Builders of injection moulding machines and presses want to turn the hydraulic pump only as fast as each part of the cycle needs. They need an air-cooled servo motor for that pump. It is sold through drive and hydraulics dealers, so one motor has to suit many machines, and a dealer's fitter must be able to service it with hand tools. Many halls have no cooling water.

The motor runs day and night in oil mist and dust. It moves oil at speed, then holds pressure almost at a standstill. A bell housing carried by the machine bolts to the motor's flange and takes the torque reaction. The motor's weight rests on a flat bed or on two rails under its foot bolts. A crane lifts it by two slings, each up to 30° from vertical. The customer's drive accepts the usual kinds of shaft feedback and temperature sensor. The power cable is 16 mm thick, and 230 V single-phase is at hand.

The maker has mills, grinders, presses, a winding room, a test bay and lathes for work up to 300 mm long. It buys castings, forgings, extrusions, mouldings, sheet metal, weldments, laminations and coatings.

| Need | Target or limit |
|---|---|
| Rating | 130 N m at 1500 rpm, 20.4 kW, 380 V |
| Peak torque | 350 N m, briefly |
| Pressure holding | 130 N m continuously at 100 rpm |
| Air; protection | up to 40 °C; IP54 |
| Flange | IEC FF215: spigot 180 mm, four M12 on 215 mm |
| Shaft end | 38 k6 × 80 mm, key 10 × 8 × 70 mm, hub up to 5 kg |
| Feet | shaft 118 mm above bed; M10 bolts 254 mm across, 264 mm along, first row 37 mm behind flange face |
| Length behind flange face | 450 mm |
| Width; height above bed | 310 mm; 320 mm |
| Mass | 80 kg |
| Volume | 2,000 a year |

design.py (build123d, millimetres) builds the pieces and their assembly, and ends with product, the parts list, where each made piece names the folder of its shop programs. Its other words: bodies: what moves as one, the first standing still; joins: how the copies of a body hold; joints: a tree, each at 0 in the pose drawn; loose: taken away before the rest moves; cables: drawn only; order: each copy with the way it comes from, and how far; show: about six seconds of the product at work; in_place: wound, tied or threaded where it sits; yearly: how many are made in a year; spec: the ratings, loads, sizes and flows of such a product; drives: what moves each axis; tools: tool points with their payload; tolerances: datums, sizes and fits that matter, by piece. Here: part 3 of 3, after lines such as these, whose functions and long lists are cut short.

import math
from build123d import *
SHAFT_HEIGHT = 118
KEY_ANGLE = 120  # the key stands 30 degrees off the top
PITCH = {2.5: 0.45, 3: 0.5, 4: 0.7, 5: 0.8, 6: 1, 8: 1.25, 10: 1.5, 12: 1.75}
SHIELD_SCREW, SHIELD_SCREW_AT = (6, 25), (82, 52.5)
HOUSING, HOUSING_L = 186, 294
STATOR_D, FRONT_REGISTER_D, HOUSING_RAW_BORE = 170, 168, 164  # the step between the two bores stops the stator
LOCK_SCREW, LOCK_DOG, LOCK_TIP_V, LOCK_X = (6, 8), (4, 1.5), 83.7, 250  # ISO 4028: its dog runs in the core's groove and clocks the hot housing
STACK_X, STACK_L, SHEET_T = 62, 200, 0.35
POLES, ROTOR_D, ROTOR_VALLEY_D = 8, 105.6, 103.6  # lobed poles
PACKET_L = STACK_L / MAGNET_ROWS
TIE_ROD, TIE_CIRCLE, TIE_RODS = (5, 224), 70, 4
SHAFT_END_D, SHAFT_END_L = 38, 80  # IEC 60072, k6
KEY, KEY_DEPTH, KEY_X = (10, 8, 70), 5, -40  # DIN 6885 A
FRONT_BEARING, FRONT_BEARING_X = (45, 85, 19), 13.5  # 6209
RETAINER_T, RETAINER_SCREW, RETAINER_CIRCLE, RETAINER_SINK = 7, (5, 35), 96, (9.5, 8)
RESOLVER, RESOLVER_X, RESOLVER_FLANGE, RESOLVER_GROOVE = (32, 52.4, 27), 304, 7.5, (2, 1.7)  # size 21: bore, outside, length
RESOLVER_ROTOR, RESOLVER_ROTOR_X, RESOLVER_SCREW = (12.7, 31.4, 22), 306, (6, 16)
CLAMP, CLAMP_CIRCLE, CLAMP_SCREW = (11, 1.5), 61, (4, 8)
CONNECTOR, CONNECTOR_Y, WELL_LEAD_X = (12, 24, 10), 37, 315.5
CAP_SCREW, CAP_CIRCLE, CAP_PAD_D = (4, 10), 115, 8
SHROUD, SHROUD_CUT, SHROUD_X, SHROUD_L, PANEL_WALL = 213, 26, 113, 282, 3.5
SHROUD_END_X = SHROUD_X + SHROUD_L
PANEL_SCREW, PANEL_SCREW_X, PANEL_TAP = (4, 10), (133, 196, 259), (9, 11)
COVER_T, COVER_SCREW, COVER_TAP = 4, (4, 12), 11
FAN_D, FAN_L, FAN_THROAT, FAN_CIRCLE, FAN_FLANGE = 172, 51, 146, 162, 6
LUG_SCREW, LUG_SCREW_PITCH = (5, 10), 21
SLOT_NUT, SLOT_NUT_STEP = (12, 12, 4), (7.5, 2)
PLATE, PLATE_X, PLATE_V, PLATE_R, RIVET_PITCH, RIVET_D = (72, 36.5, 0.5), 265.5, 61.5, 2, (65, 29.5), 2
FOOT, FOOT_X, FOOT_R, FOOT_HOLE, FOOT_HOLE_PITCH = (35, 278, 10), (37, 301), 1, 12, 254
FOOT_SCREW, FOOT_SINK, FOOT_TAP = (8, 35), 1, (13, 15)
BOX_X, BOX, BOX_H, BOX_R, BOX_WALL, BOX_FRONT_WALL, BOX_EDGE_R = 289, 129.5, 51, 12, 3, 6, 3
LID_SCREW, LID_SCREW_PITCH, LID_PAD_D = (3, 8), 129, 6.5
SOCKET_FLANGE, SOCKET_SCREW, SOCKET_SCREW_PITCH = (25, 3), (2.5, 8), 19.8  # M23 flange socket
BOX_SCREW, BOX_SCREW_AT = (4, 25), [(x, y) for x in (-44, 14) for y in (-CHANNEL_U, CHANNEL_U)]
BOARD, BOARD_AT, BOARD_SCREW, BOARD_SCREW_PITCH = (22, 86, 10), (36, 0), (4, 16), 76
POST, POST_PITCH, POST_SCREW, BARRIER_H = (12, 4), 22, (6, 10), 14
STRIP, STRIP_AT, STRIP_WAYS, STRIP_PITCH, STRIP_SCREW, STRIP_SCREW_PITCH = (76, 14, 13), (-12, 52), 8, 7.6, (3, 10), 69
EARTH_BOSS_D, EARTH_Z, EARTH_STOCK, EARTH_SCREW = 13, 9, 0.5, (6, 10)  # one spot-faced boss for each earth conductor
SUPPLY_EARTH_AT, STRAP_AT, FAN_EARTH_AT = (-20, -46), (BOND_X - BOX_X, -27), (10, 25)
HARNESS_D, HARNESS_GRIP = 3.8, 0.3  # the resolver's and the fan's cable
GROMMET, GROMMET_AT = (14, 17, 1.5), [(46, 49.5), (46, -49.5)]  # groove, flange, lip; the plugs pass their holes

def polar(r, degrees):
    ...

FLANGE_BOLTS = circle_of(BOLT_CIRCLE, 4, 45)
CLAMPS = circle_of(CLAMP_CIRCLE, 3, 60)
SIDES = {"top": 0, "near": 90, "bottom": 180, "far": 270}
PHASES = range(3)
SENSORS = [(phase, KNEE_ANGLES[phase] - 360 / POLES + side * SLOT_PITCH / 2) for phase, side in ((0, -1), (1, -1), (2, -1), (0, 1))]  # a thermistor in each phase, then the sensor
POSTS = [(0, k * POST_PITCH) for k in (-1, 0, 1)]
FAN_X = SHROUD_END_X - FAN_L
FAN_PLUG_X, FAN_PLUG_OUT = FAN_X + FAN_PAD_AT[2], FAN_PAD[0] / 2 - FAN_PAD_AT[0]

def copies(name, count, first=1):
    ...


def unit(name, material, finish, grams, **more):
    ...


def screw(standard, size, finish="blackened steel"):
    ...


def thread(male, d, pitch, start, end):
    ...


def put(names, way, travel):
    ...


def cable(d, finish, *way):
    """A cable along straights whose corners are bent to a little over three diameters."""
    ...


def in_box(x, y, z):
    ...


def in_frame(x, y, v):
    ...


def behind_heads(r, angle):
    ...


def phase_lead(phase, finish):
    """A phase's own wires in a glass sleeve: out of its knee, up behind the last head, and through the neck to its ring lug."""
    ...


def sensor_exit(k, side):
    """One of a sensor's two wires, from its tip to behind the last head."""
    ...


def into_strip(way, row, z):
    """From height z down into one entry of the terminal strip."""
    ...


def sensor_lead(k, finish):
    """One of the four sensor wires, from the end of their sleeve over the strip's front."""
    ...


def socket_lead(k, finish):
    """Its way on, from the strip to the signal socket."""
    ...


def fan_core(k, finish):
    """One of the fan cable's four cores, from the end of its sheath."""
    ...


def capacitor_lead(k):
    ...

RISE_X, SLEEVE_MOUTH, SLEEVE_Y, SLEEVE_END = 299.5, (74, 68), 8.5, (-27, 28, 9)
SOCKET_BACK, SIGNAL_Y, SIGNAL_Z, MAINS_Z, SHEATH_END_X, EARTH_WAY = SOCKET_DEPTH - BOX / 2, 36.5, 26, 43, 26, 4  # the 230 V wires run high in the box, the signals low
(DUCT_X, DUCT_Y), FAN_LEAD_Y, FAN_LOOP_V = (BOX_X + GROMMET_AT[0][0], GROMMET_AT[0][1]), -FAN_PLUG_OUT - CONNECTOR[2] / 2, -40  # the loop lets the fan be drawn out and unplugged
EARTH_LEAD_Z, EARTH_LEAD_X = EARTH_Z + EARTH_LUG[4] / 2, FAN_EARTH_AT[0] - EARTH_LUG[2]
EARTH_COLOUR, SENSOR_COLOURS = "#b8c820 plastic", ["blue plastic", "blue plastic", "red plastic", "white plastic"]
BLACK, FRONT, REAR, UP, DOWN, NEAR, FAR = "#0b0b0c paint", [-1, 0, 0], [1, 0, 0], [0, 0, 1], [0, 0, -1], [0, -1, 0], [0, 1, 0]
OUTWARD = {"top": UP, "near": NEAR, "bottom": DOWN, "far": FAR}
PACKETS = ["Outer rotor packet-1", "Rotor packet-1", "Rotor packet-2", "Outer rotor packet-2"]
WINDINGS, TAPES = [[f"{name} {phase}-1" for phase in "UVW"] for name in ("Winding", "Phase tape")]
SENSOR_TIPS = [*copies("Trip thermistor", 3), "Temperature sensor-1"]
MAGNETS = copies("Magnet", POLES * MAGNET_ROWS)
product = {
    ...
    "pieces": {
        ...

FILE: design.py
        "Terminal board": unit("motor terminal board, 3 brass posts M6, 690 V 63 A", "bakelite", "#6b4226 plastic", 70,
                               threads=[thread(False, 6, PITCH[6], (x, y, BOARD[2] + POST[1]), (x, y, BOARD[2] + POST[1] - POST_SCREW[1] - 1)) for x, y in POSTS]),
        "Ring lug": unit("ring terminal DIN 46237 6-6", "copper", "tin", 3),
        "Earth lug": unit("ring terminal DIN 46237 6-1", "copper", "tin", 1),
        "Earth strap": unit("earth strap, tinned copper braid 10 mm2, holes 6.5", "copper", "tin", 7),
        "Terminal strip": unit("push-in terminal strip, 8 ways of 3 entries, 400 V 10 A", "PA6 V0", "white plastic", 25),
        "Slot nut": unit("stepped T-slot nut M5, 12 x 12 x 6, for a slot of 8", "steel", "zinc steel", 5, threads=[thread(False, 5, PITCH[5], (0, 0, SLOT_NUT_STEP[1]), (0, 0, -SLOT_NUT[2]))]),
        "Retainer washer": unit("sealing washer DIN 7603 A 5 x 9", "copper", "copper", 0.4),
        "Box washer": unit("sealing washer DIN 7603 A 4 x 8", "copper", "copper", 0.3),
        "Shield screw": screw("ISO4762", SHIELD_SCREW),
        "Retainer screw": screw("ISO4762", RETAINER_SCREW),
        "Clamp screw": screw("ISO4762", CLAMP_SCREW),
        "Resolver cover screw": screw("ISO4762", CAP_SCREW),
        "Panel screw": screw("ISO4762", PANEL_SCREW),
        "Lug screw": screw("ISO4762", LUG_SCREW),
        "Box screw": screw("ISO4762", BOX_SCREW, "zinc steel"),
        "Board screw": screw("ISO4762", BOARD_SCREW, "zinc steel"),
        "Strip screw": screw("ISO4762", STRIP_SCREW, "zinc steel"),
        "Capacitor screw": screw("ISO4762", CLAMP_SCREW, "zinc steel"),
        "Earth screw": screw("ISO4762", EARTH_SCREW, "zinc steel"),
        "Socket screw": screw("ISO4762", SOCKET_SCREW, "stainless steel"),
        "Lid screw": screw("ISO4762", LID_SCREW, "stainless steel"),
        "Resolver screw": screw("ISO7380", RESOLVER_SCREW),
        "Cover screw": screw("ISO7380", COVER_SCREW),
        "Fan screw": screw("ISO7380", COVER_SCREW),
        "Foot screw": screw("ISO10642", FOOT_SCREW),
        "Lock screw": unit("set screw with dog point ISO 4028 M6 x 8", "steel", "blackened steel", 1.2, threads=[thread(True, 6, PITCH[6], (0, 0, 0), (0, 0, LOCK_DOG[1] - LOCK_SCREW[1]))]),
        "Tie rod": screw("ROD", TIE_ROD, "stainless steel"),
        "Tie nut": {"bought": "ISO4032 M5"},
        "Terminal screw": screw("ISO4762", POST_SCREW, "brass"),
        "Terminal washer": {"bought": "DIN137 M6"},
        "Earth washer": {"bought": "DIN137 M6"},
        "Supply earth washer": {"bought": "ISO7089 M6"},
        "Resolver washer": unit("hardened washer DIN 6340 6.4 x 17 x 3", "steel C45", "blackened steel", 4.6),
        "Dowel": {"bought": "ISO2338 4x12"},
        "Rivet": {"bought": f"RIVET {RIVET_D}x{PANEL_WALL + PLATE[2]:g}", "finish": "aluminium"},
    },
    # The stator's seat is held close, so that the shrink fit still grips when the housing is hot
    "tolerances": {"Housing": {"features": [{"at": [STATOR_D / 2, 0, HOUSING_L / 2], "size": "JS8"}]}},
    "bodies": {
        "frame": ["Housing-1"],
        "rotor": ["Shaft-1", "Key-1", *PACKETS, *MAGNETS, *copies("End plate", 2), *copies("Tie rod", TIE_RODS), *copies("Tie nut", 2 * TIE_RODS), "Front bearing inner ring-1",
                  "Rear bearing inner ring-1", "Front circlip-1", "Rear circlip-1", "Resolver rotor-1", "Resolver washer-1", "Resolver screw-1"],
        "impeller": ["Fan impeller-1"],
        "protector": ["Shaft protector-1"],
    },
    "joins": [
        ["Stator core-1", "Housing-1", "press"],  # shrunk in
        ["Slot liners-1", "Stator core-1", "glue"], ["Slot wedges-1", "Slot liners-1", "glue"], *[[phase, "Slot liners-1", "glue"] for phase in WINDINGS],  # impregnating resin
        *[[tape, phase, "glue"] for tape, phase in zip(TAPES, WINDINGS)], *[[band, tape, "glue"] for band in copies("Head bandage", 2) for tape in TAPES],  # the same resin
        *[[name, WINDINGS[phase], "glue"] for name, (phase, _) in zip(SENSOR_TIPS, SENSORS)],  # the same resin
        *[["Star point-1", phase, "solder"] for phase in WINDINGS],  # silver-brazed with a torch
        *[[name, PACKETS[k // POLES], "glue"] for k, name in enumerate(MAGNETS)],
        *[[name, "Shaft-1", "press"] for name in (*PACKETS, *copies("End plate", 2), "Key-1", "Front bearing inner ring-1", "Rear bearing inner ring-1")],
        ["Front circlip-1", "Shaft-1", "snap"], ["Rear circlip-1", "Shaft-1", "snap"],
        ["Shaft seal-1", "Front shield-1", "press"], ["Dowel-1", "Housing-1", "press"], ["Dowel-2", "Housing-1", "press"],
        ["Lid gasket-1", "Lid-1", "glue"], ["Box gasket-1", "Terminal box-1", "glue"], ["Neck gasket-1", "Terminal box-1", "glue"],  # self-adhesive
        ["Resolver connector-1", "Rear shield-1", "glue"], ["Fan connector-1", "Fan frame-1", "glue"],  # self-adhesive
        *[[name, f"Tie rod-{k % TIE_RODS + 1}", "glue"] for k, name in enumerate(copies("Tie nut", 2 * TIE_RODS))], ["Resolver screw-1", "Shaft-1", "glue"], ["Lock screw-1", "Housing-1", "glue"],  # thread locker
        # The other screws, but for the lid's, the terminals' and the earth screws, get a removable thread locker that is not listed
    ],
    "joints": [
        {"name": "shaft", "type": "hinge", "on": "frame", "moves": "rotor", "at": [FRONT_BEARING_X + FRONT_BEARING[2] / 2, 0, SHAFT_HEIGHT], "axis": REAR},
        {"name": "fan", "type": "hinge", "on": "frame", "moves": "impeller", "at": [FAN_X + FAN_L / 2, 0, SHAFT_HEIGHT], "axis": REAR},
        {"name": "protector", "type": "slide", "on": "rotor", "moves": "protector", "at": [-SHAFT_END_L / 2, 0, SHAFT_HEIGHT], "axis": FRONT, "range": [0, SHAFT_END_L + 30], "loose": True},
    ],
    # The speed listed is the rated one; with a weakened field the shaft runs on to 2000 rpm
    "drives": [
        {"joint": "shaft", "by": ["Stator core-1", PACKETS[0]], "rated": 130, "peak": 350, "speed": 1500 * 6, "brake": False},
        {"joint": "fan", "by": ["Fan frame-1", "Fan impeller-1"], "rated": 0.1, "peak": 0.15, "speed": 2500 * 6, "brake": False},
    ],
    "tools": [{"on": "Shaft-1", "at": [KEY_X, 0, SHAFT_HEIGHT], "payload_kg": 5}],  # the pump coupling's hub

    # Power: 3 x 380 V, 38 A (120 A peak) from the drive in its cabinet, through the power gland to the three posts; the star-connected windings' own sleeved ends reach them.
    # Fan: 230 V, 0.33 A from a 1 A fuse in the cabinet, through the fan gland to the strip's back row; a four-core cable goes on to a plug on the fan, which has its own thermal cut-out.
    # Resolver: 7 V 10 kHz, 50 mA from the drive's feedback input, through the signal socket and a screened cable, outside the winding's room, to a plug under the resolver's cover.
    # Thermistors and sensor: 5 V, 2 mA from the drive's temperature inputs, through the signal socket and the strip. The three thermistors, one in each phase, lie in series and trip the drive.
    # The strip's ways, from the front: two for the thermistors, two for the sensor, earth, live, neutral, auxiliary winding. The capacitor lies across the last two.
    # Earth: the supply's conductor, the strap to the housing and the fan's lead each have a screw of their own on a bare boss of the box. Shields and panels lie bare on the housing.
    # The fuses, stop button, contactor and braking resistor belong to the cabinet; the motor has no brake and no board.
    "cables": [
        phase_lead(0, "brown rubber"), phase_lead(1, "black rubber"), phase_lead(2, "grey rubber"),  # IEC 60445
        *[cable(1, SENSOR_COLOURS[0], *sensor_exit(k, -1), *sensor_exit(k + 1, 1)[::-1]) for k in PHASES[:-1]],
        *[cable(1, finish, *sensor_exit(k, side), *[behind_heads(SLEEVE_MOUTH[0] + 2, angle) for angle in (35, 55) if k == 2], behind_heads(*SLEEVE_MOUTH))
          for (k, side), finish in zip(((0, 1), (2, -1), (3, -1), (3, 1)), SENSOR_COLOURS)],
        # The four sensor wires pass the phase leads in one more sleeve, of silicone and glass
        cable(3, "#e8dcb0 rubber", behind_heads(*SLEEVE_MOUTH), in_frame(RISE_X, SLEEVE_Y, 79), in_box(RISE_X - BOX_X, SLEEVE_Y, SLEEVE_END[2]), in_box(SLEEVE_END[0], 14, SLEEVE_END[2]), in_box(*SLEEVE_END)),
        *[lead(k, finish) for lead in (sensor_lead, socket_lead) for k, finish in enumerate(SENSOR_COLOURS)],
        # The resolver's six leads (excitation, sine, cosine) share one sheath and are drawn as one
        cable(2.5, "grey plastic", *[in_frame(WELL_LEAD_X, y, v) for y, v in [(0, -RESOLVER[1] / 2), (0, -38), (22, -38), (CONNECTOR_Y, -21), (CONNECTOR_Y, -CONNECTOR[1] / 2)]]),
        cable(HARNESS_D, "grey plastic", in_frame(WELL_LEAD_X, CONNECTOR_Y, CONNECTOR[1] / 2), in_frame(WELL_LEAD_X, CONNECTOR_Y, 58), in_frame(DUCT_X, CONNECTOR_Y, 77), in_frame(DUCT_X, DUCT_Y, 89),
              in_box(*GROMMET_AT[0], SIGNAL_Z), in_box(20, SIGNAL_Y, SIGNAL_Z), in_box(SOCKET_BACK, SIGNAL_Y, SIGNAL_Z)),
        cable(2.5, "black rubber", *[in_frame(FAN_PLUG_X, y, v) for y, v in [(FAN_LEAD_Y, CONNECTOR[1] / 2), (FAN_LEAD_Y, 27), polar(FAN_THROAT / 2 + 3, 150)]]),
        cable(HARNESS_D, "black rubber", *[in_frame(x, FAN_LEAD_Y, v) for x, v in [(FAN_PLUG_X, -CONNECTOR[1] / 2), (FAN_PLUG_X, FAN_LOOP_V), (DUCT_X, FAN_LOOP_V), (DUCT_X, 20)]], in_frame(DUCT_X, -DUCT_Y, 65),
              in_box(*GROMMET_AT[1], MAINS_Z), in_box(GROMMET_AT[1][0], STRIP_AT[1], MAINS_Z), in_box(SHEATH_END_X, STRIP_AT[1], MAINS_Z)),
        *[fan_core(k, finish) for k, finish in enumerate((EARTH_COLOUR, "brown plastic", "blue plastic", "black plastic"))], capacitor_lead(0), capacitor_lead(1),
        cable(2.4, EARTH_COLOUR, *[in_box(EARTH_LEAD_X - ahead, FAN_EARTH_AT[1], z) for ahead, z in ((0, EARTH_LEAD_Z), (8, EARTH_LEAD_Z), (8, MAINS_Z - 6))], *into_strip(EARTH_WAY, 0, MAINS_Z - 6)),
    ],
    "order": [
        {"put": ["Stator core-1"]}, put("Slot liners-1", REAR, STACK_L + 10),
        *[{"put": [phase], "in_place": "wound"} for phase in WINDINGS],  # wound on formers and drawn in through the slots' mouths
        put("Slot wedges-1", REAR, STACK_L + 40), *[{"put": [tape], "in_place": "wound"} for tape in TAPES],  # each phase is taped before the next goes in
        put("Star point-1", REAR, 25), put(SENSOR_TIPS, REAR, 30), {"put": copies("Head bandage", 2), "in_place": "wound"},
        {"group": "housing", "steps": [{"put": ["Housing-1"]}, put("Lock screw-1", UP, 15)]},
        put("@housing", FRONT, HOUSING_L - 8),  # hot, down over the stator, whose leads still lie along the axis
        put("Dowel-1", FRONT, 10), put("Dowel-2", REAR, 10),
        {"group": "drive end", "steps": [
            {"put": ["Shaft-1"]}, put("End plate-1", FRONT, 145),  # the press's sleeve backs this plate
            *[step for row, name in enumerate(PACKETS) for step in (put(name, REAR, 270 - row * PACKET_L), put(MAGNETS[row * POLES:(row + 1) * POLES], REAR, PACKET_L + 5))],
            put("End plate-2", REAR, 70), put(copies("Tie rod", TIE_RODS), REAR, TIE_ROD[1]), put(copies("Tie nut", TIE_RODS), FRONT, 10), put(copies("Tie nut", TIE_RODS, TIE_RODS + 1), REAR, 10),
            put("Bearing retainer-1", FRONT, 135),
            put(["Front bearing inner ring-1", "Front bearing outer ring-1"], FRONT, 125), put("Front circlip-1", FRONT, 100),
            put(["Rear bearing inner ring-1", "Rear bearing outer ring-1"], REAR, 70), put("Rear circlip-1", REAR, 45),
            {"group": "front shield", "steps": [{"put": ["Front shield-1"]}, put("Front O-ring-1", REAR, 25)]},
            put("@front shield", FRONT, 130), put(copies("Retainer washer", 4), FRONT, 20), put(copies("Retainer screw", 4), FRONT, 55)]},
        put("@drive end", FRONT, 330), put(copies("Shield screw", 8), FRONT, 40), put("Shaft seal-1", FRONT, 95),
        put("Wave spring-1", REAR, 45),
        {"group": "rear shield", "steps": [{"put": ["Rear shield-1"]}, put("O-ring-1", FRONT, 40)]},
        put("@rear shield", REAR, 70), put(copies("Shield screw", 8, 9), REAR, 35),
        put(["Resolver stator-1", "Resolver rotor-1"], REAR, 40), put("Resolver washer-1", REAR, 10), put("Resolver screw-1", REAR, 25),
        *[{"put": [name], "path": [[0, y / 10, z / 10], [30, 0, 0]]} for name, (y, z) in zip(copies("Resolver clamp", 3), CLAMPS)],
        put(copies("Clamp screw", 3), REAR, 35), put("Resolver connector-1", REAR, 25),
        put("Top panel-1", UP, 20),
        {"group": "near side", "steps": [{"put": ["Near panel-1"]}, put("Nameplate-1", NEAR, 10), put(copies("Rivet", 4), NEAR, 10)]},
        put("@near side", REAR, SHROUD_L + 10), put("Bottom panel-1", REAR, SHROUD_L + 10), put("Far panel-1", REAR, SHROUD_L + 10),
        *[put(copies("Panel screw", 6, 1 + 6 * k), OUTWARD[side], 25) for k, side in enumerate(SIDES)],
        put(copies("Box spacer", 4), UP, 20),
        {"group": "box", "steps": [
            {"put": ["Terminal box-1"]}, put("Signal socket-1", FRONT, 20), put(copies("Socket screw", 4), FRONT, 30),  # the socket comes with its cable and plug
            put(copies("Grommet", 2), UP, 60), put("Box gasket-1", DOWN, 20), put("Neck gasket-1", DOWN, 10)]},
        put("@box", UP, 20), put(copies("Box washer", 4), UP, 55), put(copies("Box screw", 4), UP, 80),  # both plugs drop through the panel's windows
        put("Lead bush-1", REAR, 25), put("Resolver gasket-1", REAR, 25), put("Resolver cover-1", REAR, 25), put(copies("Resolver cover screw", 4), REAR, 30),  # through the shroud's open end
        put("Terminal board-1", UP, 55), put(copies("Board screw", 2), UP, 55), put("Terminal strip-1", UP, 55), put(copies("Strip screw", 2), UP, 55),
        put("Capacitor-1", UP, 55), put("Capacitor screw-1", UP, 55),
        put(["Supply earth washer-1", "Earth strap-1", "Earth lug-1"], UP, 70), put(copies("Earth washer", 4), UP, 70), put(copies("Earth screw", 4), UP, 80),
        put(copies("Ring lug", 3), UP, 40), put(copies("Terminal washer", 3), UP, 40), put(copies("Terminal screw", 3), UP, 40), put(["Power gland-1", "Fan gland-1"], FRONT, 20),
        {"group": "fan", "steps": [{"put": ["Rear cover-1"]}, put(["Fan frame-1", "Fan impeller-1"], FRONT, 10), put("Fan guard-1", REAR, 10), put(copies("Fan screw", 4), REAR, 20), put("Fan connector-1", NEAR, 15)]},
        put("@fan", REAR, FAN_L + 10), put(copies("Cover screw", 8), REAR, 20),
        {"group": "lid", "steps": [{"put": ["Lid-1"]}, put("Lid gasket-1", DOWN, 10)]},
        put("@lid", UP, 15), put(copies("Lid screw", 4), UP, 15),
        put(["Slot nut-2", "Slot nut-4"], FRONT, 80), put(["Slot nut-1", "Slot nut-3"], FRONT, 60),
        put("Lifting lug-1", NEAR, 10), put(copies("Lug screw", 2), NEAR, 15), put("Lifting lug-2", FAR, 10), put(copies("Lug screw", 2, 3), FAR, 15),
        put(copies("Foot spacer", 4), DOWN, 20), put(copies("Foot bar", 2), DOWN, 10), put(copies("Foot screw", 4), DOWN, 40),
        put("Key-1", [0, *polar(1, KEY_ANGLE)], 15), put("Shaft protector-1", FRONT, SHAFT_END_L + 5),
    ],
    "show": [
        {"move": {"protector": SHAFT_END_L + 30}, "seconds": 1},
        {"move": {"shaft": 1080, "fan": 1800}, "seconds": 3, "steady": True},
        {"move": {"shaft": 720, "fan": 3000}, "seconds": 2},
    ],
    "spec": {
        "size": [None, FOOT[1], None],
        "grams": 69000,
        "volts": 380, "watts": 20400, "ip": 54,  # the power is that at the shaft
        "mates": [["Front shield-1", "PCD 215"]],
        "loads": [{"joint": "shaft", "newton_metres": 350}],
        "flows": [{"of": "air", "in": [SHROUD_END_X - COVER_T, FAN_THROAT / 4, SHAFT_HEIGHT + FAN_THROAT / 4], "out": [SHROUD_X + 5, FLANGE_BOLTS[0][0], SHAFT_HEIGHT + FLANGE_BOLTS[0][1]], "bore": 8}],  # in at the fan, out behind the flange
    },
}
